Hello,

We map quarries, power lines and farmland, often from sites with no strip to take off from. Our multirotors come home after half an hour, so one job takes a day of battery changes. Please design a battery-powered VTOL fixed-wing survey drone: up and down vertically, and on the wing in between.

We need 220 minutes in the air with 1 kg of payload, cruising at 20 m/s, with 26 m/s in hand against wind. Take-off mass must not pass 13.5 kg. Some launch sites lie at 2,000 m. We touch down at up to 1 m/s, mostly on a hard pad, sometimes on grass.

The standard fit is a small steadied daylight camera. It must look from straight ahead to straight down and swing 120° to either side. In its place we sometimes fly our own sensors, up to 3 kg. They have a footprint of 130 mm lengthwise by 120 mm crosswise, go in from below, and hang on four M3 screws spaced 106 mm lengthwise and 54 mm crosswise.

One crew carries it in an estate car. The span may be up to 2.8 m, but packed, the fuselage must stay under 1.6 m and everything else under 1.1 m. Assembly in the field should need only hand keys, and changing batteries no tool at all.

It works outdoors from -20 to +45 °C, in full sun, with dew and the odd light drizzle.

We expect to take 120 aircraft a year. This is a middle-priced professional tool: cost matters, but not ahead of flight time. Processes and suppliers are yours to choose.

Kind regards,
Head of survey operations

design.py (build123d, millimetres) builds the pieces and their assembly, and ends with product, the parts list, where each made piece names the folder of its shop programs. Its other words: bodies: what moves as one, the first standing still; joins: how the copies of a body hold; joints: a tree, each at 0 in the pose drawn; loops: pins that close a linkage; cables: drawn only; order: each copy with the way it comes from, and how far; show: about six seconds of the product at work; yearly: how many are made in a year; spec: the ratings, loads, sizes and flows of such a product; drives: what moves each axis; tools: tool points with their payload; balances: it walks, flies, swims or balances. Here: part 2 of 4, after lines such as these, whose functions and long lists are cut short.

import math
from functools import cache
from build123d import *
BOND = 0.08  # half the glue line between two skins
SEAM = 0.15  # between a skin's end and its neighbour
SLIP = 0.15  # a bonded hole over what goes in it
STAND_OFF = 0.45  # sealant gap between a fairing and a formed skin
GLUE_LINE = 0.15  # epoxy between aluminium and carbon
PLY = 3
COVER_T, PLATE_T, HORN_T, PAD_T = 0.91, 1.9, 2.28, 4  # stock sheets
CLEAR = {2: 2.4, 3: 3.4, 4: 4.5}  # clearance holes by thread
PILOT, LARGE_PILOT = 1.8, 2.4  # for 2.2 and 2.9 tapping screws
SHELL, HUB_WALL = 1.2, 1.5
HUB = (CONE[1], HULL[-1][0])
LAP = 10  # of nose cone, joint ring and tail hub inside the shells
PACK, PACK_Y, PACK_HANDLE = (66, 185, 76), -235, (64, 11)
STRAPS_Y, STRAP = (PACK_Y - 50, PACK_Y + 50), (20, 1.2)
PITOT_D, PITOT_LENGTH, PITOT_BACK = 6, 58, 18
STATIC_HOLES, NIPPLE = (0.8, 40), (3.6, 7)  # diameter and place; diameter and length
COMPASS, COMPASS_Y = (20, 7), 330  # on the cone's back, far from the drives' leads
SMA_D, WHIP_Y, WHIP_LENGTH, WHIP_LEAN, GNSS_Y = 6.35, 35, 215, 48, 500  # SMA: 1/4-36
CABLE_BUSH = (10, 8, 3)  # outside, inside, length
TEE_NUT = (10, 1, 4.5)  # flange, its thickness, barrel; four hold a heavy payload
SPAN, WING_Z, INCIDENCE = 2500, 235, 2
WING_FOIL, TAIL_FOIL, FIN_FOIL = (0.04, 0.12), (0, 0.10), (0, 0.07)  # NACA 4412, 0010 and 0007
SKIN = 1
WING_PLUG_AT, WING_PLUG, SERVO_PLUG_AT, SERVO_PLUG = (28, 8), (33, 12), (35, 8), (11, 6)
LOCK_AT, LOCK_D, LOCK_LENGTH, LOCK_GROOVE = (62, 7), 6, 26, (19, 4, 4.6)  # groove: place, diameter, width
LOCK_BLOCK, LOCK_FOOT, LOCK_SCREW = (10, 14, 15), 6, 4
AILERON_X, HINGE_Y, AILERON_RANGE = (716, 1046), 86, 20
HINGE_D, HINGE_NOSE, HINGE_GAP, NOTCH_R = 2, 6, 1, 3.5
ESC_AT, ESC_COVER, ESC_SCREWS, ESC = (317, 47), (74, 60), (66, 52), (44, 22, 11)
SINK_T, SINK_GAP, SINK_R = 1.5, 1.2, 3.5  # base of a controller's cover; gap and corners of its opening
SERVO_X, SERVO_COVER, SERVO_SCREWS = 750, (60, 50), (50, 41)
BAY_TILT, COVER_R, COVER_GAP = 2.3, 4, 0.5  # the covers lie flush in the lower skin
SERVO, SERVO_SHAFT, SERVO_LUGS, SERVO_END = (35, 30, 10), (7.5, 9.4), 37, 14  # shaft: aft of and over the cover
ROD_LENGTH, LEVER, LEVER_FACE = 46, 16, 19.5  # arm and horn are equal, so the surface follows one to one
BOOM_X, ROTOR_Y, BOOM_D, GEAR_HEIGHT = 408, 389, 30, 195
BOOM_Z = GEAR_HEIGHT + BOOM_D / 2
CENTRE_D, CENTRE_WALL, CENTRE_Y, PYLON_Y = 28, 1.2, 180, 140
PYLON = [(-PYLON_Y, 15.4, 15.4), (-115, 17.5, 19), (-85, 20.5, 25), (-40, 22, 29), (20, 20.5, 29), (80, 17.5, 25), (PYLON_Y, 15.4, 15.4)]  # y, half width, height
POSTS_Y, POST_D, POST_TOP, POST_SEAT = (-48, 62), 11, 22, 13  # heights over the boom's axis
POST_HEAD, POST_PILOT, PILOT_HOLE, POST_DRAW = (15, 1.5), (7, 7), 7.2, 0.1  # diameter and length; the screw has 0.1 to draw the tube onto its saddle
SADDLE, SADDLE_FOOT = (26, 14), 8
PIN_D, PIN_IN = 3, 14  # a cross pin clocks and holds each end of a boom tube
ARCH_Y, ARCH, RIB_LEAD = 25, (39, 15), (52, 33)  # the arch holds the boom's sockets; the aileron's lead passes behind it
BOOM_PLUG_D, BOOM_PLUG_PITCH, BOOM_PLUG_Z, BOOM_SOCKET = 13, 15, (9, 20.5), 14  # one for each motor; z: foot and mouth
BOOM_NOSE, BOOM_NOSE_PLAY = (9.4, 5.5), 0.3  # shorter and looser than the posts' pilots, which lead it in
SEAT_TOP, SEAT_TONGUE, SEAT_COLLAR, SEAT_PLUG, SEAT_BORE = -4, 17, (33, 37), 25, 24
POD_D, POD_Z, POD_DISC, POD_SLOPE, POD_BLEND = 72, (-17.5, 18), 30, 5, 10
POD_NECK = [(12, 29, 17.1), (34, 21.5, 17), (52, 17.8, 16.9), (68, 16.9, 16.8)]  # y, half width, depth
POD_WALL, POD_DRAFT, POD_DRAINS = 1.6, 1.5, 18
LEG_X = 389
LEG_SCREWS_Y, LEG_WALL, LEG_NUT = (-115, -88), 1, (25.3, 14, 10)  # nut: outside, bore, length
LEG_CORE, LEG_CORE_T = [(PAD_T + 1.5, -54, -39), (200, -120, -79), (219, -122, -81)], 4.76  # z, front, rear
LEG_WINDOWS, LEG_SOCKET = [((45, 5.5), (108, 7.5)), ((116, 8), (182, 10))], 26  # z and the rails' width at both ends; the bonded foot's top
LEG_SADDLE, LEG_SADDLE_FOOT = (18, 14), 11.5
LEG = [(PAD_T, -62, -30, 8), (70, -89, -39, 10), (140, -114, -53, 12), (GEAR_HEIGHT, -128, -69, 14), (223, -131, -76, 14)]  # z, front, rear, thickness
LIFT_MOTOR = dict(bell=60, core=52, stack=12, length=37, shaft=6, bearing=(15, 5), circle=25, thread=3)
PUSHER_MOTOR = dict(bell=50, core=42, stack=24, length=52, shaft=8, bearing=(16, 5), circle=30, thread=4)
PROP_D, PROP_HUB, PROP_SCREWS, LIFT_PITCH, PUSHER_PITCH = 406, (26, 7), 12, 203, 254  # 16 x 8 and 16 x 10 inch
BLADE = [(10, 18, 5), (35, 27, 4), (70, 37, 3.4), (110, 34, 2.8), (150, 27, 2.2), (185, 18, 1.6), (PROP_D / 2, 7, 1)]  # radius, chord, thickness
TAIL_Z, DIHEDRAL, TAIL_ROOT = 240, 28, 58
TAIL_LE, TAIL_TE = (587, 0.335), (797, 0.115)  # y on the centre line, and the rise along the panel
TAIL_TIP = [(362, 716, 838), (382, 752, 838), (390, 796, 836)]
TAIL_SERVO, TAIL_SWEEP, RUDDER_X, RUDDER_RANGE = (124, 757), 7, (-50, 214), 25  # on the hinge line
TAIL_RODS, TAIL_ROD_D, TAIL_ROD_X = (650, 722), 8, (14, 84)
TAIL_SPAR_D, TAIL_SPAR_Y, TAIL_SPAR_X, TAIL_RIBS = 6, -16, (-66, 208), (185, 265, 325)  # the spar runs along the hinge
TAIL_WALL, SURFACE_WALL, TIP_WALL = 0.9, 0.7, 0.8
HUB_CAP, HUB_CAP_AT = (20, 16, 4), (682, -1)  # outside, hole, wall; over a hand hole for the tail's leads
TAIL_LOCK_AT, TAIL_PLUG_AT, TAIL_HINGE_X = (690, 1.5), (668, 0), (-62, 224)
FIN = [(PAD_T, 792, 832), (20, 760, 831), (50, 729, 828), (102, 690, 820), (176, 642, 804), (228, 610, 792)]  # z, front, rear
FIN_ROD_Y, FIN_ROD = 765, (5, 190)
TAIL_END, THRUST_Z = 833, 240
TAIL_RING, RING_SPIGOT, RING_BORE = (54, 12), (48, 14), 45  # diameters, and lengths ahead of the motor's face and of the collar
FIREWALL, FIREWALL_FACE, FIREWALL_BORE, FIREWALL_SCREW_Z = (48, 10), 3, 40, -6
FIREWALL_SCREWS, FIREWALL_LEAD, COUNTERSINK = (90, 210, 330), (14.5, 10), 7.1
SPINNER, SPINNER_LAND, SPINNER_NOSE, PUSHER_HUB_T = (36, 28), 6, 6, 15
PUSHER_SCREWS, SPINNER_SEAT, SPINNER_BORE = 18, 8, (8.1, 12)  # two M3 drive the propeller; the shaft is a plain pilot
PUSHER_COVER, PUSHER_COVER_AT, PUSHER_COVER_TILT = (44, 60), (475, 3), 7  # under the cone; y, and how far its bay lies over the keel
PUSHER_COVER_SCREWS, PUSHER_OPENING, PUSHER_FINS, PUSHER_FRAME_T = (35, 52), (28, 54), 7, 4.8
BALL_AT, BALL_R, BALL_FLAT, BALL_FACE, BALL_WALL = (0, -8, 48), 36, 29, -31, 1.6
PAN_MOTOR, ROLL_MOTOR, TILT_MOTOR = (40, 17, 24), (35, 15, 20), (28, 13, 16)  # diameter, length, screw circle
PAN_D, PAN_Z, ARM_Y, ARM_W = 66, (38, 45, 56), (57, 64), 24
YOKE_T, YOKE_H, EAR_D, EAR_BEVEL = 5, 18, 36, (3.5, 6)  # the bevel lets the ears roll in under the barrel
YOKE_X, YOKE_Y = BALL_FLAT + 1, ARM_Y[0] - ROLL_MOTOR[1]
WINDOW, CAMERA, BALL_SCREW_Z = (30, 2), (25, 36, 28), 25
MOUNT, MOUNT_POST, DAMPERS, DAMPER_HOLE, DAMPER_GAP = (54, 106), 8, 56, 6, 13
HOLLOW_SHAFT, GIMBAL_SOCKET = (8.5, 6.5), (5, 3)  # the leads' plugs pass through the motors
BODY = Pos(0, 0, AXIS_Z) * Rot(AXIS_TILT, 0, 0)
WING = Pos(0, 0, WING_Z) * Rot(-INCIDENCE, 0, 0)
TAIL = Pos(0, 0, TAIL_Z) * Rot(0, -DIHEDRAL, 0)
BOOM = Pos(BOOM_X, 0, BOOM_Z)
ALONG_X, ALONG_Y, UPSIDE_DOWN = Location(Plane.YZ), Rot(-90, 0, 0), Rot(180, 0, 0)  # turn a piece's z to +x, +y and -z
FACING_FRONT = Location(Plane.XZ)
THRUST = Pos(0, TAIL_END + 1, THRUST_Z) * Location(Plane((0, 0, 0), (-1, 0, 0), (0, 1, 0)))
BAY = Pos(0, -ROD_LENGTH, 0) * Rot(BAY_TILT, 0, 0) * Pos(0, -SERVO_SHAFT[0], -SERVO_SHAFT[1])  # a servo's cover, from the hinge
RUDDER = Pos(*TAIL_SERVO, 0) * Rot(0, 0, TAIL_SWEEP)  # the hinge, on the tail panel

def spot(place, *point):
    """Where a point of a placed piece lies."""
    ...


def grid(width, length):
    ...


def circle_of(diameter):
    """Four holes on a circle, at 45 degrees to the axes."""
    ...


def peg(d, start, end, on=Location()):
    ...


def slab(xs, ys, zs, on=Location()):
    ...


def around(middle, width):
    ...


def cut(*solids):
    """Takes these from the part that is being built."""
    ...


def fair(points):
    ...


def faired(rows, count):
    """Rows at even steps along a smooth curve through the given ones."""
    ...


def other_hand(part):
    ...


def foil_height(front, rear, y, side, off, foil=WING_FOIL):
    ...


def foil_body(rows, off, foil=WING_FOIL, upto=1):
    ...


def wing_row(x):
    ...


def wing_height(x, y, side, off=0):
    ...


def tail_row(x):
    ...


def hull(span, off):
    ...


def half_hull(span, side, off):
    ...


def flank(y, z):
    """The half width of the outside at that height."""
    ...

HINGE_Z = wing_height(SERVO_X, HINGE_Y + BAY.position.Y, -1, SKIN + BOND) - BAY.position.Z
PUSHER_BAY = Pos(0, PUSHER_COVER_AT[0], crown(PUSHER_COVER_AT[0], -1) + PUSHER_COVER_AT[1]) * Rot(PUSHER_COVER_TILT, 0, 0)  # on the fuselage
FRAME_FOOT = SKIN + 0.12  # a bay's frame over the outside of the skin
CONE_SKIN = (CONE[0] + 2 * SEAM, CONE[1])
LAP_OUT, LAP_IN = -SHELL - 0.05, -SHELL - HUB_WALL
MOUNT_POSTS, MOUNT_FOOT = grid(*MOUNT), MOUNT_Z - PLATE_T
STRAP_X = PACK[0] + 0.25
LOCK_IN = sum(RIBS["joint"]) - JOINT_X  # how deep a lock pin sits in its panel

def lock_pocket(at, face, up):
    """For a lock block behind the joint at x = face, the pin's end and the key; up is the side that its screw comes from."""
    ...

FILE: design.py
def make_servo_cover():
    with BuildPart() as p:
        with BuildSketch():
            RectangleRounded(*SERVO_COVER, COVER_R)
            with Locations(grid(*SERVO_SCREWS)):
                Circle(CLEAR[2] / 2, mode=Mode.SUBTRACT)
            with Locations((LEVER_FACE - 1.25, SERVO_SHAFT[0])):
                SlotOverall(22, 5, rotation=90, mode=Mode.SUBTRACT)
        extrude(amount=COVER_T / 2, both=True)
    return p.part


def make_controller_frame():
    with BuildPart() as p:
        with BuildSketch(Plane.XY.offset(FRAME_FOOT)):
            RectangleRounded(ESC_COVER[0] + 10, ESC_COVER[1] + 10, 8)
            RectangleRounded(ESC_SCREWS[0] - 4, ESC_SCREWS[1] - 3, 4, mode=Mode.SUBTRACT)
        extrude(amount=2.5)
        add([peg(6, (x, y, FRAME_FOOT), (x, y, 7)) for x, y in grid(*ESC_SCREWS)])
        cut(*[peg(PILOT, (x, y, 0), (x, y, 8)) for x, y in grid(*ESC_SCREWS)])
    return p.part


def make_pusher_frame():
    """Bonded round the opening in the cone's belly"""
    inside, (width, length) = half_hull(CONE_SKIN, -1, -SHELL - 0.1).moved(PUSHER_BAY.inverse()), PUSHER_COVER
    with BuildPart() as p:
        with BuildSketch(Plane.XY.offset(FRAME_FOOT + PUSHER_FRAME_T)):
            RectangleRounded(width + 12, length + 12, 8)
        extrude(amount=-11)
        add(inside, mode=Mode.INTERSECT)
        with BuildSketch(Plane.XY.offset(FRAME_FOOT)):
            RectangleRounded(width + 2 * SINK_GAP, length + 2 * SINK_GAP, SINK_R)
        extrude(amount=-8, mode=Mode.SUBTRACT)
        with BuildSketch():
            RectangleRounded(*PUSHER_OPENING, 4)
        extrude(amount=8, mode=Mode.SUBTRACT)
        cut(*[peg(PILOT, (x, y, 0), (x, y, 8)) for x, y in grid(*PUSHER_COVER_SCREWS)])
    return p.part


LUG_TOP = SERVO_SHAFT[1] + 1
SERVO_OPENING = (SERVO_COVER[0] - 6, SERVO[1] + 2)


def servo_frame_holes():
    return [slab(around(0, SERVO_OPENING[0]), around(0, SERVO_OPENING[1]), (0, 5)), slab((-5, 5), around(0, SERVO_LUGS + 7), (0, LUG_TOP)),
            *[peg(PILOT, (x, y, 0), (x, y, 7.5)) for x, y in grid(*SERVO_SCREWS)],
            *[peg(PILOT, (0, y, 0), (0, y, LUG_TOP + 5.5)) for y in around(0, SERVO_LUGS)]]


@cache
def make_servo_frame():
    """The servo's lugs are screwed up under two bridges"""
    with BuildPart() as p:
        with BuildSketch(Plane.XY.offset(FRAME_FOOT)):
            RectangleRounded(SERVO_COVER[0] + 9, SERVO_COVER[1] + 9, 8)
        extrude(amount=2.5)
        add([peg(6, (x, y, FRAME_FOOT), (x, y, 7)) for x, y in grid(*SERVO_SCREWS)])
        add([slab((-7, 7), (s * (SERVO_OPENING[1] / 2 - 0.5), s * 25), (2, LUG_TOP + 5)) for s in (1, -1)])
        cut(*servo_frame_holes())
    return p.part


HORN_X = LEVER_FACE - HORN_T / 2
HORN_TAB = ((4, 16), 2)  # front and rear, both aft of the hinge, and its top


def make_control_horn():
    (front, rear), top = HORN_TAB
    with BuildPart() as p:
        with BuildSketch():
            Polygon((rear, top), (front, top), (front, -8), (-2.5, -LEVER + 2.4), (2.5, -LEVER - 2.4), (rear, -8), align=None)
            with Locations((0, -LEVER)):
                Circle(3.5)
                Circle(1, mode=Mode.SUBTRACT)
        extrude(amount=HORN_T / 2, both=True)
    return p.part


def control_surface(span, chord, height):
    """Hollow, about its hinge on x. chord(x): to the trailing edge; height(x, y, side): its outside."""
    def section(x, wall):
        start, end = (2 * wall, 0.76 * chord(x)) if wall else (0, chord(x) - SKIN)
        upper, lower = (fair([(x, y, height(x, y, side) - side * wall) for y in (start + (end - start) * k / 5 for k in range(6))]) for side in (1, -1))
        nose = Edge.make_three_point_arc(lower @ 0, (x, wall - HINGE_NOSE, 0), upper @ 0)
        tail = Edge.make_line(upper @ 1, lower @ 1) if wall else Edge.make_three_point_arc(upper @ 1, (upper @ 1 + lower @ 1) / 2 + Vector(0, SKIN, 0), lower @ 1)
        return Wire([upper, tail, lower, nose])

    def between(x0, x1, wall):
        return Solid.make_loft([section(x0, wall), section(x1, wall)], ruled=True)

    (x0, x1), ((front, rear), top) = span, HORN_TAB
    with BuildPart() as p:
        add(between(x0, x1, 0))
        cut(between(x0 + 4, HORN_X - 4, SURFACE_WALL), between(HORN_X + 4, x1 - 4, SURFACE_WALL))
        cut(peg(HINGE_D + 0.2, (x0 - 1, 0, 0), (x1 + 1, 0, 0)))
        cut(*[peg(3.5, (a, 11, height(a, 11, 1) - 4), (b, 11, height(a, 11, 1) - 4)) for x in span for a, b in [around(x, 10)]])  # drains
        cut(slab(around(HORN_X, HORN_T + SLIP), (front - SLIP / 2, rear + SLIP / 2), (-LEVER, top)), slab(around(HORN_X, HORN_T + SLIP), (-2, front), (-LEVER, -7.5)))
    return p.part


@cache
def make_left_aileron():
    return control_surface([x - SERVO_X for x in AILERON_X], lambda x: wing_row(x + SERVO_X)[2] - HINGE_Y,
                           lambda x, y, side: wing_height(x + SERVO_X, y + HINGE_Y, side, SKIN) - HINGE_Z)


def make_right_aileron():
    return other_hand(make_left_aileron())


# ================================================================ tail
@cache
def make_left_ruddervator():
    def chord(x):
        start, way = spot(RUDDER, x, 0, 0), Plane(RUDDER).y_dir
        return (tail_row(start.X)[2] - start.Y) / (way.Y - TAIL_TE[1] * way.X)

    def height(x, y, side):
        point = spot(RUDDER, x, y, 0)
        return foil_height(*tail_row(point.X)[1:], point.Y, side, SKIN, TAIL_FOIL)

    return control_surface(RUDDER_X, chord, height)


def make_right_ruddervator():
    return other_hand(make_left_ruddervator())


def tail_plug_pocket(xs):
    return slab(xs, around(TAIL_PLUG_AT[0], SERVO_PLUG[0] + SLIP), around(TAIL_PLUG_AT[1], SERVO_PLUG[1] + SLIP))


@cache
def make_left_tail_panel():
    """Hollow, with its webs, ribs, servo frame and the sockets of rods and spar in one piece."""
    root, bay = TAIL_ROOT + SEAM, RUDDER * BAY
    rows = faired([*(tail_row(x) for x in (root, 130, 200, 270, 330)), *TAIL_TIP], 16)
    notch = RUDDER_X[0] - HINGE_GAP, RUDDER_X[1] + HINGE_GAP
    frame, web = make_servo_frame().moved(bay), Pos(TAIL_ROD_X[1], TAIL_RODS[0], 0) * Rot(0, 0, 15)
    spar, spar_socket = RUDDER * Pos(0, TAIL_SPAR_Y, 0), (TAIL_SPAR_X[0] - 5, TAIL_SPAR_X[0] + 26)
    with BuildPart() as room:
        add(foil_body([tail_row(root + 2), *rows[1:-3]], SKIN - TAIL_WALL, TAIL_FOIL, 0.8))
        cut(slab((-90, 300), (-HINGE_NOSE - 3.5, 90), (-20, 20), RUDDER))  # closing web
        cut(*[slab(around(x, 1.2), (600, 850), (-20, 20)) for x in TAIL_RIBS])
        cut(*[peg(TAIL_ROD_D + 3, (root, y, 0), (TAIL_ROD_X[1] + 2, y, 0)) for y in TAIL_RODS])
        cut(*[slab((root, TAIL_ROD_X[1] + 1), around(y, 2), (-20, 20)) for y in TAIL_RODS], slab((0, 300), around(0, 1), (-20, 20), web))  # webs
        cut(peg(TAIL_SPAR_D + 3, *[(x, 0, 0) for x in spar_socket], spar), slab(spar_socket, around(0, 2), (-20, 20), spar))
        cut(slab((root, root + LOCK_IN + 2), (TAIL_PLUG_AT[0] - 8, TAIL_LOCK_AT[0] + 6), (-5, 6.5)))
        cut(frame, slab(around(0, SERVO_COVER[0] + 5), around(0, SERVO_COVER[1] + 5), (-3, 2), bay))
    with BuildPart() as p:
        add(foil_body(rows, SKIN, TAIL_FOIL))
        cut(room.part)
        cut(slab(notch, (-HINGE_NOSE - 2, 90), (-20, 20), RUDDER))
        with BuildSketch(Plane(bay).offset(FRAME_FOOT)):
            RectangleRounded(SERVO_COVER[0] + 2 * COVER_GAP, SERVO_COVER[1] + 2 * COVER_GAP, COVER_R + COVER_GAP)
        extrude(amount=-5, mode=Mode.SUBTRACT)
        cut(*[hole.moved(bay) for hole in servo_frame_holes()])
        cut(peg(HINGE_D + SLIP, (-80, 0, 0), (TAIL_HINGE_X[1], 0, 0), RUDDER))
        cut(*[peg(TAIL_ROD_D + SLIP, (TAIL_ROOT, y, 0), (TAIL_ROD_X[1], y, 0)) for y in TAIL_RODS])
        cut(peg(LOCK_D + SLIP, (TAIL_ROOT, *TAIL_LOCK_AT), (TAIL_ROOT + LOCK_IN, *TAIL_LOCK_AT)), tail_plug_pocket((TAIL_ROOT, TAIL_ROOT + 12)))
        cut(peg(TAIL_SPAR_D + SLIP, (spar_socket[0], 0, 0), (TAIL_SPAR_X[1], 0, 0), spar))
        cut(*[peg(7, (x - 3, 680 + 0.18 * x, 0), (x + 3, 680 + 0.18 * x, 0)) for x in TAIL_RIBS], peg(3.5, (348, 750, -10), (348, 750, 0)))  # drains
        cut(*[peg(6, (x, -2, 0), (x, 2, 0), web) for x in (50, 145, 220, 262)])
    return p.part


def make_right_tail_panel():
    return other_hand(make_left_tail_panel())


FIN_ROD_TOP = THRUST_Z + 10
HUB_CAP_SEAT = Pos(flank(*HUB_CAP_AT) + 0.5, *HUB_CAP_AT) * ALONG_X


def make_tail_hub():
    """The end of the tail cone, with the roots and sockets of both panels and the seat of the tail ring."""
    tail, thrust, level = BODY.inverse() * TAIL, BODY.inverse() * THRUST, BODY.inverse()

    def on_both_sides(*solids):
        left = [solid.moved(tail) for solid in solids]
        return left + [solid.mirror(Plane.YZ) for solid in left]

    with BuildPart() as stub_room:
        add(foil_body([tail_row(16), tail_row(TAIL_ROOT - 3)], -0.2, TAIL_FOIL, 0.85))
        cut(slab((TAIL_ROOT - 19, TAIL_ROOT), around(TAIL_LOCK_AT[0], LOCK_BLOCK[1] + 4), (-20, 20)))
        cut(slab((TAIL_ROOT - 10, TAIL_ROOT), (TAIL_PLUG_AT[0] - 8, TAIL_LOCK_AT[0]), (-5, 5)))
    core = foil_body([tail_row(15), tail_row(TAIL_ROOT - 1)], SKIN / 2, TAIL_FOIL)
    webs = [core & slab((0, TAIL_ROOT), around(y, 2), (-20, 20)) for y in TAIL_RODS]  # from the rods' sockets to the skin
    with BuildPart() as p:
        add(hull((HUB[0] + SEAM, HUB[1]), 0))
        add(hull((HUB[0] - LAP, HUB[0] + 2), LAP_OUT))
        add(on_both_sides(foil_body([tail_row(15), tail_row(TAIL_ROOT)], SKIN, TAIL_FOIL)))
        cut(hull((HUB[0] - LAP - 1, HUB[0] + 5), LAP_IN))
        cut(hull((HUB[0] + 4, HUB[1] - 31), -HUB_WALL))
        cut(*on_both_sides(stub_room.part))
        add(on_both_sides(*[peg(TAIL_ROD_D + 3, (0, y, 0), (TAIL_ROOT - 1, y, 0)) for y in TAIL_RODS]))
        add(on_both_sides(*webs))
        add(peg(FIN_ROD[0] + 4, (0, FIN_ROD_Y, 200), (0, FIN_ROD_Y, 280), level) & hull(HUB, -HUB_WALL / 2))
        cut(peg(FIN_ROD[0] + SLIP, (0, FIN_ROD_Y, 200), (0, FIN_ROD_Y, FIN_ROD_TOP), level))
        cut(*on_both_sides(*[peg(TAIL_ROD_D + SLIP, (TAIL_ROD_X[0] - 1, y, 0), (TAIL_ROOT + 1, y, 0)) for y in TAIL_RODS]))
        cut(*on_both_sides(*lock_pocket(TAIL_LOCK_AT, TAIL_ROOT, -1), tail_plug_pocket((TAIL_ROOT - 12, TAIL_ROOT + 1))))
        for d, depth in ((80, TAIL_RING[1]), (RING_SPIGOT[0] + 2 * GLUE_LINE, TAIL_RING[1] + RING_SPIGOT[1] + GLUE_LINE), (RING_BORE, 36)):
            cut(peg(d, (0, 0, -depth), (0, 0, 20), thrust))
        add([peg(HUB_CAP[0] + 2, (0, 0, -HUB_CAP[2]), (0, 0, 0), seat) for seat in pair(HUB_CAP_SEAT)])
        cut(*[peg(HUB_CAP[1], (0, 0, -8), (0, 0, 1), seat) for seat in pair(HUB_CAP_SEAT)])
    return p.part


UPRIGHT = Location(Plane((0, 0, 0), (0, 0, 1), (-1, 0, 0)))  # turns a span along x to z


def make_fin():
    rows = faired(FIN, 11)
    with BuildPart() as room:
        add(foil_body(rows[2:], SKIN - TAIL_WALL, FIN_FOIL, 0.86).moved(UPRIGHT * Pos(0.5, 0, 0)))
        cut(slab((-10, 10), around(FIN_ROD_Y, FIN_ROD[0] + 4), (FIN_ROD_TOP - FIN_ROD[1] - 3, 240)))
    with BuildPart() as p:
        add(foil_body(rows, SKIN, FIN_FOIL).moved(UPRIGHT))
        cut(room.part)
        cut(hull(HUB, 0.1).moved(BODY))
        cut(peg(FIN_ROD[0] + SLIP, (0, FIN_ROD_Y, FIN_ROD_TOP - FIN_ROD[1]), (0, FIN_ROD_Y, 240)))
    return p.part


def foot_pad(front, rear, thickness):
    with BuildPart() as p:
        with BuildSketch():
            SlotOverall(rear - front, thickness, rotation=90)
        extrude(amount=PAD_T / 2, both=True)
    return p.part


def make_foot_pad():
    return foot_pad(*LEG[0][1:])


def make_tail_ring():
    """Bonded into the hub. It holds the firewall metal to metal, and sheds its heat from the bare collar"""
    (d, collar), (spigot, length), (seat, depth) = TAIL_RING, RING_SPIGOT, FIREWALL
    end = -collar - length
    with BuildPart() as p:
        with BuildSketch(Plane.XZ):
            Polygon((RING_BORE / 2, end), (spigot / 2 - 0.5, end), (spigot / 2, end + 0.5), (spigot / 2, -collar), (d / 2, -collar), (d / 2, -1),
                    (seat / 2 + 0.5, -1), (seat / 2, -1.5), (seat / 2, -depth), (RING_BORE / 2, -depth), align=None)
        revolve(axis=Axis.Z)
        with Locations([Rot(0, 0, angle) * Pos(d / 2, 0, FIREWALL_SCREW_Z) * ALONG_X for angle in FIREWALL_SCREWS]):
            CounterSinkHole(CLEAR[3] / 2, COUNTERSINK / 2, 5, 90)
    return p.part


def make_firewall():
    """A cup that goes into the tail ring; the motor stands on z = 0"""
    d, length = FIREWALL
    with BuildPart() as p:
        with BuildSketch():
            Circle((d - 0.05) / 2)
        extrude(amount=-length)
        chamfer(edges().sort_by(Axis.Z)[0], 0.5)
        cut(peg(FIREWALL_BORE, (0, 0, -length), (0, 0, -FIREWALL_FACE)))
        with Locations(circle_of(PUSHER_MOTOR["circle"])):
            Hole(CLEAR[4] / 2)
        with Locations((FIREWALL_LEAD[0], 0), (-FIREWALL_LEAD[0], 0), (0, 0)):
            Hole(FIREWALL_LEAD[1] / 2)
        cut(*[peg(3, (FIREWALL_BORE / 2 - 0.5, 0, FIREWALL_SCREW_Z), (d, 0, FIREWALL_SCREW_Z), Rot(0, 0, angle)) for angle in FIREWALL_SCREWS])
    return p.part


SPOT_D = 6.35  # milled round the head of an M3 screw


def make_spinner():
    """Clamps the propeller: two screws go through both into the motor's bell."""
    d, length = SPINNER
    with BuildPart() as p:
        with BuildSketch(Plane.XZ):
            with BuildLine():
                Polyline((SPINNER_NOSE / 2, length), (0, length), (0, 0), (d / 2, 0), (d / 2, SPINNER_LAND))
                TangentArc((d / 2, SPINNER_LAND), (SPINNER_NOSE / 2, length), tangent=(0, 1))
            make_face()
        revolve(axis=Axis.Z)
        cut(peg(SPINNER_BORE[0], (0, 0, 0), (0, 0, SPINNER_BORE[1])))
        for x in around(0, PUSHER_SCREWS):
            cut(peg(CLEAR[3], (x, 0, 0), (x, 0, SPINNER_SEAT)), peg(SPOT_D, (x, 0, SPINNER_SEAT), (x, 0, length)))
    return p.part


# ================================================================ booms
BOOM_PLUGS_Y = around(ARCH_Y, BOOM_PLUG_PITCH)
BOOM_BORE, PIN_HOLE = CENTRE_D + 2 * GLUE_LINE, PIN_D + 0.1  # of a carbon tube
CENTRE_PINS_Y, SEAT_PIN_Y = around(0, 2 * (PYLON_Y + PIN_IN)), SEAT_COLLAR[1] + PIN_IN


def make_boom_centre():
    """Both carbon tubes are bonded and pinned over its ends. It takes the leg on either flank"""
    with BuildPart() as p:
        with BuildSketch(Plane.XZ):
            Circle(CENTRE_D / 2)
            Circle(CENTRE_D / 2 - CENTRE_WALL, mode=Mode.SUBTRACT)
        extrude(amount=CENTRE_Y, both=True)
        cut(*[peg(POST_D, (0, y, -20), (0, y, 20)) for y in POSTS_Y], *[peg(BOOM_PLUG_D, (0, y, 0), (0, y, 20)) for y in BOOM_PLUGS_Y])
        cut(*[peg(d, (-20, y, 0), (20, y, 0)) for d, ys in ((CLEAR[4], LEG_SCREWS_Y), (PIN_HOLE, CENTRE_PINS_Y)) for y in ys])
    return p.part


def make_leg_nut():
    """A ring bonded inside the boom: a leg's screw goes into its wall, the motor's leads through its bore"""
    outside, bore, length = LEG_NUT
    with BuildPart() as p:
        with BuildSketch(Plane.XZ):
            Circle(outside / 2)
        extrude(amount=length / 2, both=True)
        chamfer(edges().sort_by(Axis.Y)[-1], 0.5)
        cut(peg(bore, (0, -length, 0), (0, length, 0)), peg(4, (-outside, 0, 0), (0, 0, 0)))
    return p.part


POST_BORE = 7.6


def make_boom_post():
    """Goes up through the boom and its saddle. Its screw draws the head against the tube; the pilot keys the boom to the wing"""
    r, (head, height), pilot = POST_D / 2 - 0.025, POST_HEAD, POST_PILOT[0] / 2
    under, shoulder, top = -CENTRE_D / 2, POST_TOP - POST_DRAW, POST_TOP + POST_PILOT[1]
    with BuildPart() as p:
        with BuildSketch(Plane.XZ):
            Polygon((POST_BORE / 2, under - height), (head / 2, under - height), (head / 2, under), (r, under), (r, shoulder - 0.5), (r - 0.5, shoulder), (pilot, shoulder),
                    (pilot, top - 0.7), (pilot - 0.7, top), (CLEAR[4] / 2, top), (CLEAR[4] / 2, POST_SEAT), (POST_BORE / 2, POST_SEAT), align=None)
        revolve(axis=Axis.Z)
    return p.part


def saddle(size, foot, top, hole):
    """A block that gives the boom's round centre a flat face, at the height top over its axis"""
    with BuildPart() as p:
        with BuildSketch(Plane.XZ):
            with Locations((0, (foot + top) / 2)):
                Rectangle(size[0], top - foot)
            Circle(CENTRE_D / 2, mode=Mode.SUBTRACT)
        extrude(amount=size[1] / 2, both=True)
        cut(peg(hole, (0, 0, 0), (0, 0, top)))
    return p.part


LEG_SEAT = BOOM_X - LEG_X - LEG_CORE_T / 2  # from the boom's axis to the leg's core


def make_boom_saddle():
    return saddle(SADDLE, SADDLE_FOOT, POST_TOP, POST_D)


def make_leg_saddle():
    return saddle(LEG_SADDLE, LEG_SADDLE_FOOT, LEG_SEAT, CLEAR[4])


def pylon_body(rows, wall):
    def section(y, half, high):
        points = []
        for turn in (2 * math.pi * k / 24 for k in range(24)):
            c, s = math.cos(turn), math.sin(turn)
            power = 2 + (high - PYLON[0][2]) / 10 * (s > 0)
            size = (abs(c) ** power + abs(s) ** power) ** (1 / power)
            points.append(Vector((half - wall) * c / size, y, ((high if s > 0 else PYLON[0][2]) - wall) * s / size))
        return Wire([Edge.make_spline(points[18:] + points[:18], periodic=True, parameters=list(range(25)))])

    return Solid.make_loft([section(*row) for row in rows])


@cache
def make_left_pylon():
    """Fairs the boom into the wing."""
    rows = faired(PYLON, 15)
    wing = foil_body([wing_row(x) for x in around(BOOM_X, 80)], SKIN + BOND + STAND_OFF).moved(BOOM.inverse() * WING)
    with BuildPart() as p:
        add(pylon_body(rows, 0))
        cut(pylon_body(rows[1:-1], 1.1))
        cut(peg(CENTRE_D + SLIP, (0, -CENTRE_Y, 0), (0, CENTRE_Y, 0)))
        cut(wing)
        cut(*[peg(POST_HEAD[0] + 0.5, (0, y, -20), (0, y, 0)) for y in POSTS_Y])
        cut(slab((-30, LEG_X - BOOM_X + LEG[-1][3] / 2 + 0.5), (LEG[-1][1] - 1, LEG[-2][2] + 2), (-20, LEG[-1][0] - BOOM_Z + 0.5)))
    return p.part


def make_right_pylon():
    return other_hand(make_left_pylon())


def core_edges(z):
    """Front and rear of the leg's core, where it tapers."""
    (low, *foot), (high, *knee) = LEG_CORE[:2]
    return [a + (b - a) * (z - low) / (high - low) for a, b in zip(foot, knee)]


def make_leg_core():
    """Carries a landing, and springs sideways in a drifting one. Drawn in y and z"""
    with BuildPart() as p:
        with BuildSketch():
            Polygon(*[(rear, z) for z, _, rear in LEG_CORE], *[(front, z) for z, front, _ in LEG_CORE[::-1]], align=None)
            fillet(vertices().group_by(Axis.Y)[-1], 4)
            with Locations([(y, BOOM_Z) for y in LEG_SCREWS_Y]):
                Circle(CLEAR[4] / 2, mode=Mode.SUBTRACT)
        extrude(amount=LEG_CORE_T / 2, both=True)
        with BuildSketch():
            for ends in LEG_WINDOWS:
                Polygon(*[(core_edges(z)[1] - rail, z) for z, rail in ends], *[(core_edges(z)[0] + rail, z) for z, rail in ends[::-1]], align=None)
            fillet(vertices(), 3)
        extrude(amount=LEG_CORE_T, both=True, mode=Mode.SUBTRACT)
    return p.part


@cache
def make_left_leg():
    """The core's fairing: a thin blade, open at the top, and solid at its foot, where it is bonded."""
    def blade(wall, edge):
        with BuildPart() as body:
            for z, front, rear, thickness in LEG:
                with BuildSketch(Plane.XY.offset(z)):
                    with Locations((LEG_X, (front + rear) / 2)):
                        Ellipse(thickness / 2 - wall, (rear - front) / 2 - edge)
            loft()
        return body.part

    outside, room = blade(0, 0), blade(LEG_WALL, 1.5 * LEG_WALL) & slab(around(LEG_X, 20), (-CENTRE_Y, 0), (LEG_SOCKET, WING_Z))
    socket, drain = (LEG_CORE[0][0], LEG_SOCKET + 1), (core_edges(LEG_SOCKET)[1] + 4, LEG_SOCKET + 2)
    with BuildPart() as p:
        add(outside)
        cut(room, peg(CENTRE_D + 1, (0, -CENTRE_Y, 0), (0, 0, 0), BOOM))
        with BuildSketch(Plane.YZ.offset(LEG_X)):
            Polygon(*[(core_edges(z)[1] + SLIP / 2, z) for z in socket], *[(core_edges(z)[0] - SLIP / 2, z) for z in socket[::-1]], align=None)
        extrude(amount=(LEG_CORE_T + SLIP) / 2, both=True, mode=Mode.SUBTRACT)
        cut(peg(3.2, (LEG_X, *drain), (LEG_X - 10, *drain)))
        for y in LEG_SCREWS_Y:
            cut(slab((-BOOM_X + LEG_X, 0), around(y, LEG_SADDLE[1] + 1), around(0, LEG_SADDLE[0] + 1), BOOM), peg(8.2, (-30, y, 0), (-LEG_SEAT, y, 0), BOOM))
    return p.part


def make_right_leg():
    return other_hand(make_left_leg())


SEAT_SPOT = SEAT_TOP - 3  # under the motor screws' heads


def make_motor_seat():
    """A plug for the boom's end, with a tongue under the motor. The rotor's axis is z"""
    (front, back), plug = SEAT_COLLAR, CENTRE_D / 2
    with BuildPart() as p:
        with BuildSketch():
            Polygon((0, -SEAT_TONGUE), (0, front - 1), (SEAT_BORE / 2, front - 1), (SEAT_BORE / 2, back + SEAT_PLUG), (plug - 0.5, back + SEAT_PLUG),
                    (plug, back + SEAT_PLUG - 0.5), (plug, back), (BOOM_D / 2, back), (BOOM_D / 2, -SEAT_TONGUE), align=None)
        revolve(axis=Axis.Y)
        cut(slab((-20, 20), (-SEAT_TONGUE, front), (SEAT_TOP, 20)))
        for x, y in circle_of(LIFT_MOTOR["circle"]):
            cut(peg(CLEAR[3], (x, y, -20), (x, y, 0)), peg(SPOT_D, (x, y, -20), (x, y, SEAT_SPOT)))
        cut(peg(3, (0, 0, -20), (0, 0, 0)), peg(PIN_HOLE, (-20, SEAT_PIN_Y, 0), (20, SEAT_PIN_Y, 0)))
    return p.part


POD_RIM = Plane((0, -POD_D / 2, POD_Z[1]), z_dir=(0, math.sin(math.radians(POD_SLOPE)), math.cos(math.radians(POD_SLOPE))))  # the mould parts here
POD_END = Plane((0, POD_NECK[-1][0] - 2, 0), z_dir=(0, 1, -0.07))


def pod_form(wall):
    """The pod's outside, or that far inside it, drafted all the way up: a bowl, and a neck that runs out under the boom."""
    (low, high), r, lean = POD_Z, POD_D / 2 - wall - 0.3, math.tan(math.radians(POD_DRAFT))
    flat, top = POD_DISC / 2 + 3, high + 4
    with BuildPart() as p:
        for y, half, deep in POD_NECK:
            half, deep = half - wall, deep - wall
            with BuildSketch(Plane.XZ.offset(-y)):
                with BuildLine():
                    EllipticalCenterArc((0, 0), half, deep, start_angle=182, arc_size=176)
                    x, z = half * math.cos(math.radians(2)), -deep * math.sin(math.radians(2))
                    Polyline((x, z), (x + top * lean, top), (-x - top * lean, top), (-x, z))
                make_face()
        loft()
        with BuildSketch(Plane.XZ):
            with BuildLine():
                Polyline((r, 0), (r + top * lean, top), (0, top), (0, low + wall), (flat, low + wall))
                TangentArc((flat, low + wall), (r - 0.05, -1), tangent=(1, 0))
                Line((r - 0.05, -1), (r, 0))
            make_face()
        revolve(axis=Axis.Z)
        fillet([e for e in edges().filter_by(GeomType.BSPLINE) if all(20 < v.Y < 30 for v in e.vertices())], POD_BLEND + wall)
    return p.part


def pod_outside():
    form = pod_form(0)
    with BuildPart() as p:
        add(form)
        split(bisect_by=POD_END, keep=Keep.BOTTOM)
        split(bisect_by=POD_RIM, keep=Keep.BOTTOM)
        recess = peg(POD_DISC + 1, (0, 0, POD_Z[0] - 1), (0, 0, POD_Z[0] + COVER_T))
        cut(recess.fillet(0.4, [recess.edges().sort_by(Axis.Z)[-1]]))
    return p.part


def make_motor_pod():
    """Its floor is screwed up against the motor's seat; the neck keys it to the boom."""
    outside, room = pod_outside(), pod_form(POD_WALL)
    with BuildPart() as p:
        add(outside)
        cut(room)
        add(Solid.make_cone(POD_DISC / 2 + 2, POD_DISC / 2, -BOOM_D / 2 - POD_Z[0] - 1.2, Plane.XY.offset(POD_Z[0] + 1.2)))
        cut(peg(CLEAR[3], (0, 0, POD_Z[0]), (0, 0, 0)), *[peg(4, (x, y, POD_Z[0]), (x, y, 0)) for x, y in circle_of(POD_DRAINS)])
    return p.part


def make_pod_disc():
    with BuildPart() as p:
        with BuildSketch():
            Circle(POD_DISC / 2)
            Circle(CLEAR[3] / 2, mode=Mode.SUBTRACT)
            with Locations(circle_of(POD_DRAINS)):
                Circle(2, mode=Mode.SUBTRACT)
        extrude(amount=COVER_T / 2, both=True)
    return p.part


def make_clamp_plate():
    with BuildPart() as p:
        with BuildSketch():
            Circle(PROP_HUB[0] / 2 - 2)
            Circle(2.1, mode=Mode.SUBTRACT)
            with Locations([(x, 0) for x in around(0, PROP_SCREWS)]):
                Circle(CLEAR[3] / 2, mode=Mode.SUBTRACT)
        extrude(amount=HORN_T / 2, both=True)
    return p.part


# ================================================================ gimbal, about the ball's centre
PAN_FACE, ROLL_FACE, TILT_FACE = Pos(0, 0, PAN_Z[1] + PAN_MOTOR[1]) * UPSIDE_DOWN, Pos(0, ARM_Y[0], 0) * FACING_FRONT, Pos(YOKE_X, 0, 0) * Rot(0, -90, 0)
GIMBAL_GRIP = 3  # under each motor screw
ARM_WAY, ARM_WAY_R, YOKE_WAY = (6, 4.5), 6, (3.6, 3.5)  # width and depth of the open channels that the leads are laid in


def motor_screw_holes(face, motor, grip=GIMBAL_GRIP):
    """Through what a gimbal motor's face lies on, with room for the heads."""
    return [hole for x, y in circle_of(motor[2]) for hole in (peg(CLEAR[2], (x, y, 0), (x, y, -grip), face), peg(4.3, (x, y, -grip), (x, y, -grip - 4.1), face))]


def rotor_face(face, motor):
    return face * Pos(0, 0, motor[1]) * UPSIDE_DOWN

def make_pan_arm():
    low, floor, top = PAN_Z
    with BuildPart() as p:
        with BuildSketch(Plane.YZ):
            Polygon((0, low), (ARM_Y[0], low), (ARM_Y[0], 0), (ARM_Y[1], 0), (ARM_Y[1], floor), (0, floor), align=None)
            fillet([v for v in vertices() if (v.X, v.Y) == (ARM_Y[1], floor)], 10)
            fillet([v for v in vertices() if (v.X, v.Y) == (ARM_Y[0], low)], 4)
        extrude(amount=ARM_W / 2, both=True)
        barrel, cup = peg(PAN_D, (0, 0, low), (0, 0, top)), peg(ROLL_MOTOR[0] + 5, (0, YOKE_Y + 3, 0), (0, ARM_Y[1] + 1, 0))
        add([barrel.fillet(2, [barrel.edges().sort_by(Axis.Z)[0]]), cup.fillet(1, [cup.edges().sort_by(Axis.Y)[-1]])])
        cut(ring(PAN_D - 3, PAN_MOTOR[0], low + GIMBAL_GRIP, floor) - slab(around(0, ARM_W), (0, PAN_D), (low, top)))  # for lightness
        cut(peg(PAN_D - 3, (0, 0, floor), (0, 0, top)), peg(ROLL_MOTOR[0] + 1, (0, YOKE_Y, 0), (0, ARM_Y[0], 0)))
        cut(*motor_screw_holes(rotor_face(PAN_FACE, PAN_MOTOR), PAN_MOTOR), *motor_screw_holes(ROLL_FACE, ROLL_MOTOR))
        cut(*[peg(4.3, (x, y, -5), (x, y, -10), ROLL_FACE) for x, y in circle_of(ROLL_MOTOR[2])])
        with BuildSketch(Plane.YZ):
            corner, start, back = (ARM_Y[1] - ARM_WAY[1], floor - ARM_WAY[1]), -HOLLOW_SHAFT[1] / 2, ARM_Y[1] + 2
            Polygon((start, corner[1]), corner, (corner[0], 0), (back, 0), (back, floor + 0.5), (start, floor + 0.5), align=None)
            fillet([v for v in vertices() if (v.X, v.Y) == corner], ARM_WAY_R)
        extrude(amount=ARM_WAY[0] / 2, both=True, mode=Mode.SUBTRACT)
        cut(peg(13, (0, ARM_Y[0], 0), (0, back, 0)))
    return p.part


YOKE_R, TILT_BEARING, TILT_SEAT = 14.5, (3, 7, 3), 7.04  # a 683 bearing, bonded


def make_roll_yoke():
    with BuildPart() as p:
        with BuildSketch():
            RectangleRounded(2 * (YOKE_X + YOKE_T), 2 * YOKE_Y, YOKE_R + YOKE_T / 2)
            RectangleRounded(2 * YOKE_X, 2 * (YOKE_Y - YOKE_T), YOKE_R - YOKE_T / 2, mode=Mode.SUBTRACT)
            Rectangle(100, 50, align=(Align.CENTER, Align.MAX), mode=Mode.SUBTRACT)
        extrude(amount=YOKE_H / 2, both=True)
        with BuildSketch():
            for s in (1, -1):
                inner, outer = s * YOKE_X, s * (YOKE_X + YOKE_T)
                Polygon(*[(inner, 0), (outer, 0), (outer, EAR_D / 2 - EAR_BEVEL[1]), (outer - s * EAR_BEVEL[0], EAR_D / 2), (inner, EAR_D / 2)][::s], align=None)
        revolve(axis=Axis.X)
        add(peg(ROLL_MOTOR[0] - 5, (0, YOKE_Y - YOKE_T, 0), (0, YOKE_Y, 0)))
        cut(*motor_screw_holes(rotor_face(ROLL_FACE, ROLL_MOTOR), ROLL_MOTOR), *motor_screw_holes(TILT_FACE, TILT_MOTOR))
        cut(peg(TILT_BEARING[0] + 0.05, (-YOKE_X, 0, 0), (-YOKE_X - YOKE_T, 0, 0)))
        with BuildSketch():
            RectangleRounded(2 * (YOKE_X + YOKE_WAY[1]), 2 * (YOKE_Y - YOKE_T + YOKE_WAY[1]), YOKE_R - YOKE_T / 2 + YOKE_WAY[1])
            Rectangle(50, 50, align=(Align.MIN, Align.MIN), mode=Mode.INTERSECT)
        extrude(amount=YOKE_WAY[0] / 2, both=True, mode=Mode.SUBTRACT)
        cut(peg(8, (0, YOKE_Y - YOKE_T, 0), (0, YOKE_Y, 0)), peg(8, (YOKE_X, 0, 0), (YOKE_X + YOKE_WAY[1], 0, 0)))
    return p.part


WINDOW_Y, CAMERA_Y, BALL_GRIP = BALL_FACE + 1.5, 4, 2


@cache
def camera_ball():
    """Both halves in one, with the window's groove, the camera's cradle and the seats of motor and bearing."""
    def ball(wall, face):
        with BuildPart() as p:
            Sphere(BALL_R - wall, rotation=(0, 90, 0))
            add(slab((wall - BALL_FLAT, BALL_FLAT - wall), (face, BALL_R + 1), around(0, 3 * BALL_R)), mode=Mode.INTERSECT)
        return p.part

    outside, inside = ball(0, BALL_FACE), ball(BALL_WALL, BALL_FACE + 5)
    floor = YOKE_X - TILT_MOTOR[1]
    with BuildPart() as room:
        add(inside)
        cut(peg(TILT_MOTOR[0] + 5, (floor - BALL_GRIP, 0, 0), (BALL_R, 0, 0)), peg(12, (-BALL_R, 0, 0), (6 - BALL_FLAT, 0, 0)))
        cut(*[peg(7, (-BALL_R, 0, z), (BALL_R, 0, z)) for z in (BALL_SCREW_Z, -BALL_SCREW_Z)])
        cut(*[slab((-14.6, 14.6), around(CAMERA_Y + y, BALL_WALL), (-BALL_R, BALL_R)) for y in (-13, 11)])
    with BuildPart() as p:
        add(outside)
        cut(room.part)
        cut(slab(around(0, CAMERA[0] + SLIP), around(CAMERA_Y, CAMERA[1]), around(0, CAMERA[2] + SLIP)))
        cut(peg(WINDOW[0] - 3, (0, -BALL_R, 0), (0, -20, 0)), peg(WINDOW[0] + SLIP, (0, WINDOW_Y - 0.05, 0), (0, WINDOW_Y + WINDOW[1] + 0.05, 0)))
        cut(peg(TILT_MOTOR[0] + 1.5, (floor, 0, 0), (BALL_R, 0, 0)), peg(HOLLOW_SHAFT[1], (0, 0, 0), (BALL_R, 0, 0)))
        cut(*[peg(CLEAR[2], (floor - BALL_GRIP, y, z), (floor, y, z)) for y, z in circle_of(TILT_MOTOR[2])])
        cut(peg(TILT_SEAT, (-BALL_R, 0, 0), (TILT_BEARING[2] - BALL_FLAT, 0, 0)), peg(5.5, (-BALL_R, 0, 0), (0, 0, 0)))
        for z in (BALL_SCREW_Z, -BALL_SCREW_Z):
            cut(peg(4.8, (-BALL_R, 0, z), (-BALL_GRIP, 0, z)), peg(CLEAR[2], (-BALL_GRIP, 0, z), (0, 0, z)), peg(PILOT, (0, 0, z), (7, 0, z)))
    return p.part


def ball_half(keep):
    whole = camera_ball()
    with BuildPart() as p:
        add(whole)
        split(bisect_by=Plane.YZ, keep=keep)
    return p.part


def make_motor_ball_half():
    return ball_half(Keep.TOP)


def make_bearing_ball_half():
    return ball_half(Keep.BOTTOM)


def damper_plate(length, screws, d, window):
    with BuildPart() as p:
        with BuildSketch():
            RectangleRounded(DAMPERS + 14, length, 7)
            with Locations(grid(DAMPERS, DAMPERS)):
                Circle(DAMPER_HOLE / 2, mode=Mode.SUBTRACT)
            with Locations(screws):
                Circle(CLEAR[d] / 2, mode=Mode.SUBTRACT)
            Circle(CABLE_BUSH[0] / 2, mode=Mode.SUBTRACT)
            with Locations([(0, y) for y in around(0, length - 12 - window)]):
                RectangleRounded(40, window, 5.5, mode=Mode.SUBTRACT)
        extrude(amount=PLATE_T / 2, both=True)
    return p.part


def make_upper_damper_plate():
    return damper_plate(MOUNT[1] + 12, MOUNT_POSTS, 3, 30)


def make_lower_damper_plate():
    return damper_plate(DAMPERS + 14, circle_of(PAN_MOTOR[2]), 2, 12)


def turned(*profile):
    """A round part from its (radius, z) corners."""
    with BuildPart() as p:
        with BuildSketch(Plane.XZ):
            Polygon(*profile, align=None)
        revolve(axis=Axis.Z)
    return p.part


def ring(outside, inside, low, high):
    return turned((inside / 2, low), (outside / 2, low), (outside / 2, high), (inside / 2, high))


@cache
def screw(d, length, head, height, key):
    with BuildPart() as p:
        add([peg(d, (0, 0, -length), (0, 0, 0)), peg(head, (0, 0, 0), (0, 0, height))])
        chamfer(edges().sort_by(Axis.Z)[-1], height / 10 if height >= d else height / 2)
        with BuildSketch(Plane.XY.offset(height)):
            RegularPolygon(key / 2, 6, major_radius=False)
        extrude(amount=-height / 2, mode=Mode.SUBTRACT)
    return p.part


def cap_screw(d, length):
    return screw(d, length, {2: 3.8, 3: 5.5, 4: 7}[d], d, {2: 1.5, 3: 2.5, 4: 3}[d])


def button_screw(d, length):
    return screw(d, length, 1.9 * d, 0.55 * d, {3: 2, 4: 2.5}[d])


def tapping_screw():
    return screw(2.2, 6.5, 4.2, 1.8, 1.4)


def large_tapping_screw():
    return screw(2.9, 9.5, 5.5, 2.4, 2)


SUNK_HEAD = (6.72, 1.86)  # of an M3 countersunk screw


def countersunk_screw(length):
    with BuildPart() as p:
        add(turned((0, -length), (1.5, -length), (1.5, -SUNK_HEAD[1]), (SUNK_HEAD[0] / 2, 0), (0, 0)))
        with BuildSketch():
            RegularPolygon(1, 6, major_radius=False)
        extrude(amount=-1.3, mode=Mode.SUBTRACT)
    return p.part


THUMB_SCREW = 16


def make_thumb_screw():
    """DIN 653 M3."""
    return turned((0, -THUMB_SCREW), (1.5, -THUMB_SCREW), (1.5, 0), (6, 0), (6, 2.2), (5.7, 2.5), (0, 2.5))


SET_SCREW = 6


def set_screw(d):
    with BuildPart() as p:
        add(peg(d, (0, 0, -SET_SCREW), (0, 0, 0)))
        chamfer(edges().sort_by(Axis.Z)[0], 0.12 * d)
        with BuildSketch():
            RegularPolygon(d / 4, 6, major_radius=False)
        extrude(amount=-2.3, mode=Mode.SUBTRACT)
    return p.part


def hexagon(flats, length, bore):
    with BuildPart() as p:
        with BuildSketch():
            RegularPolygon(flats / 2, 6, major_radius=False)
            Circle(bore / 2, mode=Mode.SUBTRACT)
        extrude(amount=length)
    return p.part


def make_tee_nut():
    flange, height, barrel = TEE_NUT
    return turned((1.5, -PLY), (barrel / 2, -PLY), (barrel / 2, 0), (flange / 2, 0), (flange / 2, height), (1.5, height))


def make_hub_cap():
    r, hole, wall = HUB_CAP[0] / 2, HUB_CAP[1] / 2, HUB_CAP[2]
    return turned((0, 1.2), (r - 1, 1.2), (r, 0), (hole, 0), (hole, -wall), (hole + 0.7, -wall), (hole - 0.5, -wall - 1.5), (hole - 1.5, -wall - 1.5), (hole - 1.5, 0), (0, 0))


SOCKET = (5, 4, 2)


def module(size, sockets=(), socket=SOCKET):
    """A cased unit that stands on z = 0, with its keyed sockets in the top."""
    length, width, height = size
    with BuildPart() as p:
        with BuildSketch():
            RectangleRounded(length, width, min(2.5, width / 5))
        extrude(amount=height)
        for x, y in sockets:
            cut(slab(around(x, socket[0]), around(y, socket[1]), (height - SOCKET[2], height)))
    return p.part


def connector(size, length, nose, male):
    """A plug's body runs from z = 0 to length, with its nose under it; a socket's mouth is at z = 0."""
    with BuildPart() as p:
        add(slab(around(0, size[0]), around(0, size[1]), (0, length if male else -length)))
        play = 0 if male else 0.1
        add(slab(around(0, size[0] - 3 + play), around(0, size[1] - 3 + play), (0, -nose - play)), mode=Mode.ADD if male else Mode.SUBTRACT)
    return p.part


def boom_nose(grow):
    """Round, with a flat that keys its three poles."""
    (d, length), mouth = BOOM_NOSE, BOOM_PLUG_Z[1]
    return peg(d + 2 * grow, (0, 0, mouth - 1), (0, 0, mouth + length + grow)) & slab((-d, d / 2 - 1 + grow), (-d, d), (0, 2 * mouth))


def make_boom_plug():
    """Its square flange lies on the tube and takes the push."""
    (foot, mouth), nose = BOOM_PLUG_Z, boom_nose(0)
    with BuildPart() as p:
        add([peg(BOOM_PLUG_D - 0.1, (0, 0, foot), (0, 0, mouth - 1)), slab(around(0, BOOM_SOCKET), around(0, BOOM_SOCKET), (CENTRE_D / 2, mouth - 0.2)), nose])
        chamfer(faces().sort_by(Axis.Z)[-1].edges(), 0.8)
    return p.part


def make_boom_socket():
    """Its mouth faces down; the leads leave at the side."""
    with BuildPart() as p:
        add(slab(around(0, BOOM_SOCKET), around(0, BOOM_SOCKET), (BOOM_PLUG_Z[1], POST_TOP + ARCH[1])))
        cut(boom_nose(BOOM_NOSE_PLAY))
    return p.part


def motor_levels(motor):
    """Heights of the core's foot, its top, and the end of the bearing tube."""
    return 9, 9 + motor["stack"], 13 + motor["stack"]


def outrunner_stator(motor):
    """Base with cooling scallops, bearing tube, and twelve wound teeth."""
    (seat, width), (foot, top, end), r = motor["bearing"], motor_levels(motor), motor["core"] / 2
    with BuildPart() as p:
        with BuildSketch():
            Circle(r - 1)
            with PolarLocations(r - 2, 4):
                Circle(8, mode=Mode.SUBTRACT)
        extrude(amount=6)
        add(peg(seat + 4, (0, 0, 0), (0, 0, end)))
        with BuildSketch(Plane.XY.offset(foot)):
            Circle(r)
            Circle(r - 1.5, mode=Mode.SUBTRACT)
            with PolarLocations(r, 12, 15):
                Rectangle(5, 2, mode=Mode.SUBTRACT)
            Circle(seat / 2 + 5)
        extrude(amount=top - foot)
        with PolarLocations(0, 12):
            add(slab((seat / 2 + 4.5, r - 1.2), around(0, 5.6), (foot - 2, top + 2)))
        cut(peg(seat - 2, (0, 0, 0), (0, 0, end)), peg(seat, (0, 0, 0), (0, 0, 2 + width)), peg(seat, (0, 0, end - width), (0, 0, end)))
        cut(*[peg(motor["thread"], (x, y, 0), (x, y, 6)) for x, y in circle_of(motor["circle"])])
    return p.part


def outrunner_rotor(motor):
    """Bell with fourteen magnets and six vents, and the shaft with its retaining collar."""
    (foot, top, end), r, shaft = motor_levels(motor), motor["bell"] / 2, motor["shaft"] / 2
    with BuildPart() as p:
        add(turned((0, 0.6), (shaft + 1.3, 0.6), (shaft + 1.3, 2), (shaft, 2), (shaft, end), (shaft + 1.3, end), (shaft + 1.3, end + 1), (r - 1.3, end + 1), (r - 1.3, foot - 2),
                   (r, foot - 2), (r, end + 2), (r - 2, end + 4), (12, end + 4), (12, motor["length"]), (0, motor["length"])))
        with BuildSketch(Plane.XY.offset(foot)):
            with PolarLocations((motor["core"] / 2 + 0.4 + r - 1) / 2, 14):
                Rectangle(r - 1.4 - motor["core"] / 2, r / 3.4)
        extrude(amount=top - foot)
        with BuildSketch(Plane.XY.offset(end)):
            with PolarLocations((r + 9.5) / 2, 6):
                Circle((r - 17) / 2)
        extrude(amount=5, mode=Mode.SUBTRACT)
    return p.part


def motor_bearing(motor):
    return ring(motor["bearing"][0], motor["shaft"], 0, motor["bearing"][1])


def make_lift_rotor():
    bell, top = outrunner_rotor(LIFT_MOTOR), LIFT_MOTOR["length"]
    with BuildPart() as p:
        add([bell, peg(4, (0, 0, top), (0, 0, top + PROP_HUB[1] + 2))])
        cut(*[peg(3, (x, 0, top - 7), (x, 0, top)) for x in around(0, PROP_SCREWS)])
    return p.part


PUSHER_SHAFT = PUSHER_HUB_T + 10


def make_pusher_rotor():
    bell, top = outrunner_rotor(PUSHER_MOTOR), PUSHER_MOTOR["length"]
    with BuildPart() as p:
        add([bell, peg(PUSHER_MOTOR["shaft"], (0, 0, top), (0, 0, top + PUSHER_SHAFT))])
        cut(*[peg(3, (x, 0, top - 9), (x, 0, top)) for x in around(0, PUSHER_SCREWS)])
    return p.part


def propeller(pitch, hand, hub, bore, screws=()):
    """Two twisted blades along x. hand 1 pulls toward +z when it turns counter-clockwise about z."""
    sections = []
    for radius, chord, thickness in faired(BLADE, 10):
        angle = math.degrees(math.atan(pitch / (2 * math.pi * radius))) * min(1, (radius / 70) ** 1.2)
        place = Pos(radius, 0, hub / 2) * Rot(hand * angle, 0, 0)
        faces = [[spot(place, 0, side * chord * (k / 6 - 0.5), side * (thickness - 0.4) * 2 * k * (6 - k) / 36 + side * 0.2) for k in range(7)] for side in (1, -1)]
        upper, lower = (fair(points) for points in faces)
        sections.append(Wire([upper, Edge.make_line(upper @ 1, lower @ 0), lower, Edge.make_line(lower @ 1, upper @ 0)]))
    blade = Solid.make_loft(sections)
    with BuildPart() as p:
        add([peg(PROP_HUB[0] + 4, (0, 0, 0), (0, 0, hub)), blade, blade.rotate(Axis.Z, 180)])
        cut(peg(bore, (0, 0, 0), (0, 0, hub)), *[peg(3.1, (x, 0, 0), (x, 0, hub)) for x in screws])
    return p.part


def lift_propeller(hand):
    return propeller(LIFT_PITCH, hand, PROP_HUB[1], 4.05, around(0, PROP_SCREWS))


SERVO_LUG_Y = [y - SERVO_SHAFT[0] for y in around(0, SERVO_LUGS)]
LEAD_PLUG, LEAD_PLUG_LENGTH, LEAD_PLUG_NOSE = (11, 6), 2, 4  # the lead plugs into the case
LEAD_SOCKET = Pos(SERVO_END - SERVO[0], -SERVO_SHAFT[0], 0) * ALONG_X * Rot(0, 180, 0)


def make_servo_case():
    """Lies flat, with its output shaft on x."""
    with BuildPart() as p:
        add(slab((SERVO_END - SERVO[0], SERVO_END), around(-SERVO_SHAFT[0], SERVO[1]), around(0, SERVO[2])))
        fillet(edges().filter_by(Axis.X), 1)
        add(slab((-4, 4), around(-SERVO_SHAFT[0], SERVO_LUGS + 6), (-1, 1)))
        cut(*[peg(CLEAR[2], (0, y, -1), (0, y, 1)) for y in SERVO_LUG_Y], peg(5.05, (SERVO_END - 4, 0, 0), (SERVO_END, 0, 0)))
        cut(slab(*[around(0, size - 2.9) for size in LEAD_PLUG], (-LEAD_PLUG_NOSE - 0.1, 0), LEAD_SOCKET))
    return p.part


def make_servo_arm():
    """The output shaft with its arm."""
    with BuildPart() as p:
        with BuildSketch(Plane.YZ.offset(LEVER_FACE)):
            SlotCenterPoint((0, -LEVER / 2), (0, 0), 5.6)
            Circle(4)
            with Locations((0, -LEVER)):
                Circle(1, mode=Mode.SUBTRACT)
        extrude(amount=-2.5)
        add(peg(5, (SERVO_END - 4, 0, 0), (LEVER_FACE - 1, 0, 0)))
    return p.part


PIVOT = (3, 4)  # shoulder of the pushrod's screws


def make_pushrod():
    with BuildPart() as p:
        add([peg(6, (-1.9, y, 0), (1.9, y, 0)) for y in (0, -ROD_LENGTH)])
        add([peg(2, (0, 0, 0), (0, -ROD_LENGTH, 0)), peg(3.4, (0, -2, 0), (0, -12, 0)), peg(3.4, (0, 2 - ROD_LENGTH, 0), (0, 12 - ROD_LENGTH, 0))])
        cut(*[peg(PIVOT[0] + 0.05, (-2, y, 0), (2, y, 0)) for y in (0, -ROD_LENGTH)])
    return p.part


def make_pivot_screw():
    with BuildPart() as p:
        add(screw(PIVOT[0], PIVOT[1], 5, 2, 1.5))
        add(peg(2, (0, 0, -PIVOT[1]), (0, 0, -PIVOT[1] - 2.5)))
    return p.part


def gimbal_stator(motor):
    """Base with the encoder, and the wound core on its bearing tube."""
    (d, length, circle), bore = motor, HOLLOW_SHAFT[0] / 2 + 0.05
    with BuildPart() as p:
        add(turned((bore, 0), (d / 2, 0), (d / 2, 3.6), (d / 2 - 3, 3.6), (d / 2 - 3, length - 4), (bore, length - 4)))
        cut(*[peg(2, (x, y, 0), (x, y, 4)) for x, y in circle_of(circle)])
    return p.part


def gimbal_rotor(motor):
    """Bell and hollow shaft."""
    (d, length, circle), shaft, bore = motor, HOLLOW_SHAFT[0] / 2, HOLLOW_SHAFT[1] / 2
    with BuildPart() as p:
        add(turned((bore, 0.5), (shaft, 0.5), (shaft, length - 3.7), (d / 2 - 2.6, length - 3.7), (d / 2 - 2.6, 4), (d / 2, 4), (d / 2, length), (bore, length)))
        cut(*[peg(2, (x, y, length - 3.7), (x, y, length)) for x, y in circle_of(circle)])
    return p.part


def make_camera():
    with BuildPart() as p:
        add(slab(around(0, CAMERA[0]), around(CAMERA_Y, CAMERA[1]), around(0, CAMERA[2])))
        add(peg(23, (0, 0, 0), (0, WINDOW_Y + WINDOW[1] + 1, 0)))
        cut(peg(18, (0, -BALL_R, 0), (0, WINDOW_Y + WINDOW[1] + 3, 0)))
    return p.part


def make_damper():
    neck, lip, gap = DAMPER_HOLE / 2, DAMPER_HOLE / 2 + 1.2, DAMPER_GAP / 2
    half = [(6.5, gap - 4), (lip, gap), (neck, gap), (neck, gap + PLATE_T), (lip, gap + PLATE_T), (neck, gap + PLATE_T + 1.6), (1.5, gap + PLATE_T + 1.6)]
    return turned(*half, *[(r, -z) for r, z in half[::-1]])


def make_battery():
    """With its carrying strap."""
    (length, height), (width, thickness) = PACK_HANDLE, STRAP
    with BuildPart() as p:
        with BuildSketch(Plane.YZ):
            with Locations((0, PACK[2])):
                RectangleRounded(length, 2 * height, height - 1)
                RectangleRounded(length - 2 * thickness, 2 * (height - thickness), height - 1 - thickness, mode=Mode.SUBTRACT)
        extrude(amount=width / 2, both=True)
        with BuildSketch():
            RectangleRounded(*PACK[:2], 6)
        extrude(amount=PACK[2])
    return p.part


def make_battery_strap():
    """Round both packs and the tray."""
    with BuildPart() as p:
        with BuildSketch(Plane.XZ):
            with Locations((0, (PACK[2] - PLY) / 2)):
                RectangleRounded(2 * (STRAP_X + STRAP[1]), PACK[2] + PLY + 2 * STRAP[1], STRAP[1])
                Rectangle(2 * STRAP_X, PACK[2] + PLY, mode=Mode.SUBTRACT)
        extrude(amount=STRAP[0] / 2, both=True)
    return p.part


STATIC_NIPPLE = Pos(0, 0, 4 - PITOT_BACK) * Rot(0, 135, 0)


def make_pitot_tube():
    """Total pressure comes down the middle. Static pressure enters by four holes and leaves by the side nipple."""
    (hole, holes_z), (nipple, length), r = STATIC_HOLES, NIPPLE, PITOT_D / 2
    with BuildPart() as p:
        add(turned((0.6, -PITOT_BACK - length), (nipple / 2, -PITOT_BACK - length), (nipple / 2, -PITOT_BACK), (r, -PITOT_BACK), (r, 18), (2, 22), (2, PITOT_LENGTH - 2), (0.6, PITOT_LENGTH)))
        add(peg(nipple, (0, 0, r), (0, 0, r + length + 1), STATIC_NIPPLE))
        cut(ring(3.2, 2, 1 - PITOT_BACK, holes_z + 1), peg(1.2, (0, 0, 2), (0, 0, r + length + 1), STATIC_NIPPLE))
        cut(*[peg(hole, (1.2, 0, holes_z), (r, 0, holes_z), Rot(0, 0, angle)) for angle in (0, 90, 180, 270)])
    return p.part


def make_compass():
    r, height = COMPASS[0] / 2, COMPASS[1]
    return turned((0, -9), (SMA_D / 2, -9), (SMA_D / 2, 0), (r, 0), (r, height - 3), (r - 3, height), (0, height))


SMA_COLLAR, SMA_THREAD = 2, 6


def make_antenna_socket():
    with BuildPart() as p:
        add(hexagon(9, SMA_COLLAR, 1))
        add(peg(SMA_D, (0, 0, -9), (0, 0, SMA_COLLAR + SMA_THREAD)))
    return p.part


def make_whip_antenna():
    """Set forward at its knuckle."""
    knuckle = Pos(0, 0, 14) * Rot(WHIP_LEAN, 0, 0)
    with BuildPart() as p:
        add([peg(9, (0, 0, 0), (0, 0, 12)), Solid.make_cone(2.6, 1.1, WHIP_LENGTH, Plane(knuckle))])
        with Locations(knuckle.position):
            Sphere(5)
        cut(peg(SMA_D, (0, 0, 0), (0, 0, SMA_THREAD + 1)))
    return p.part
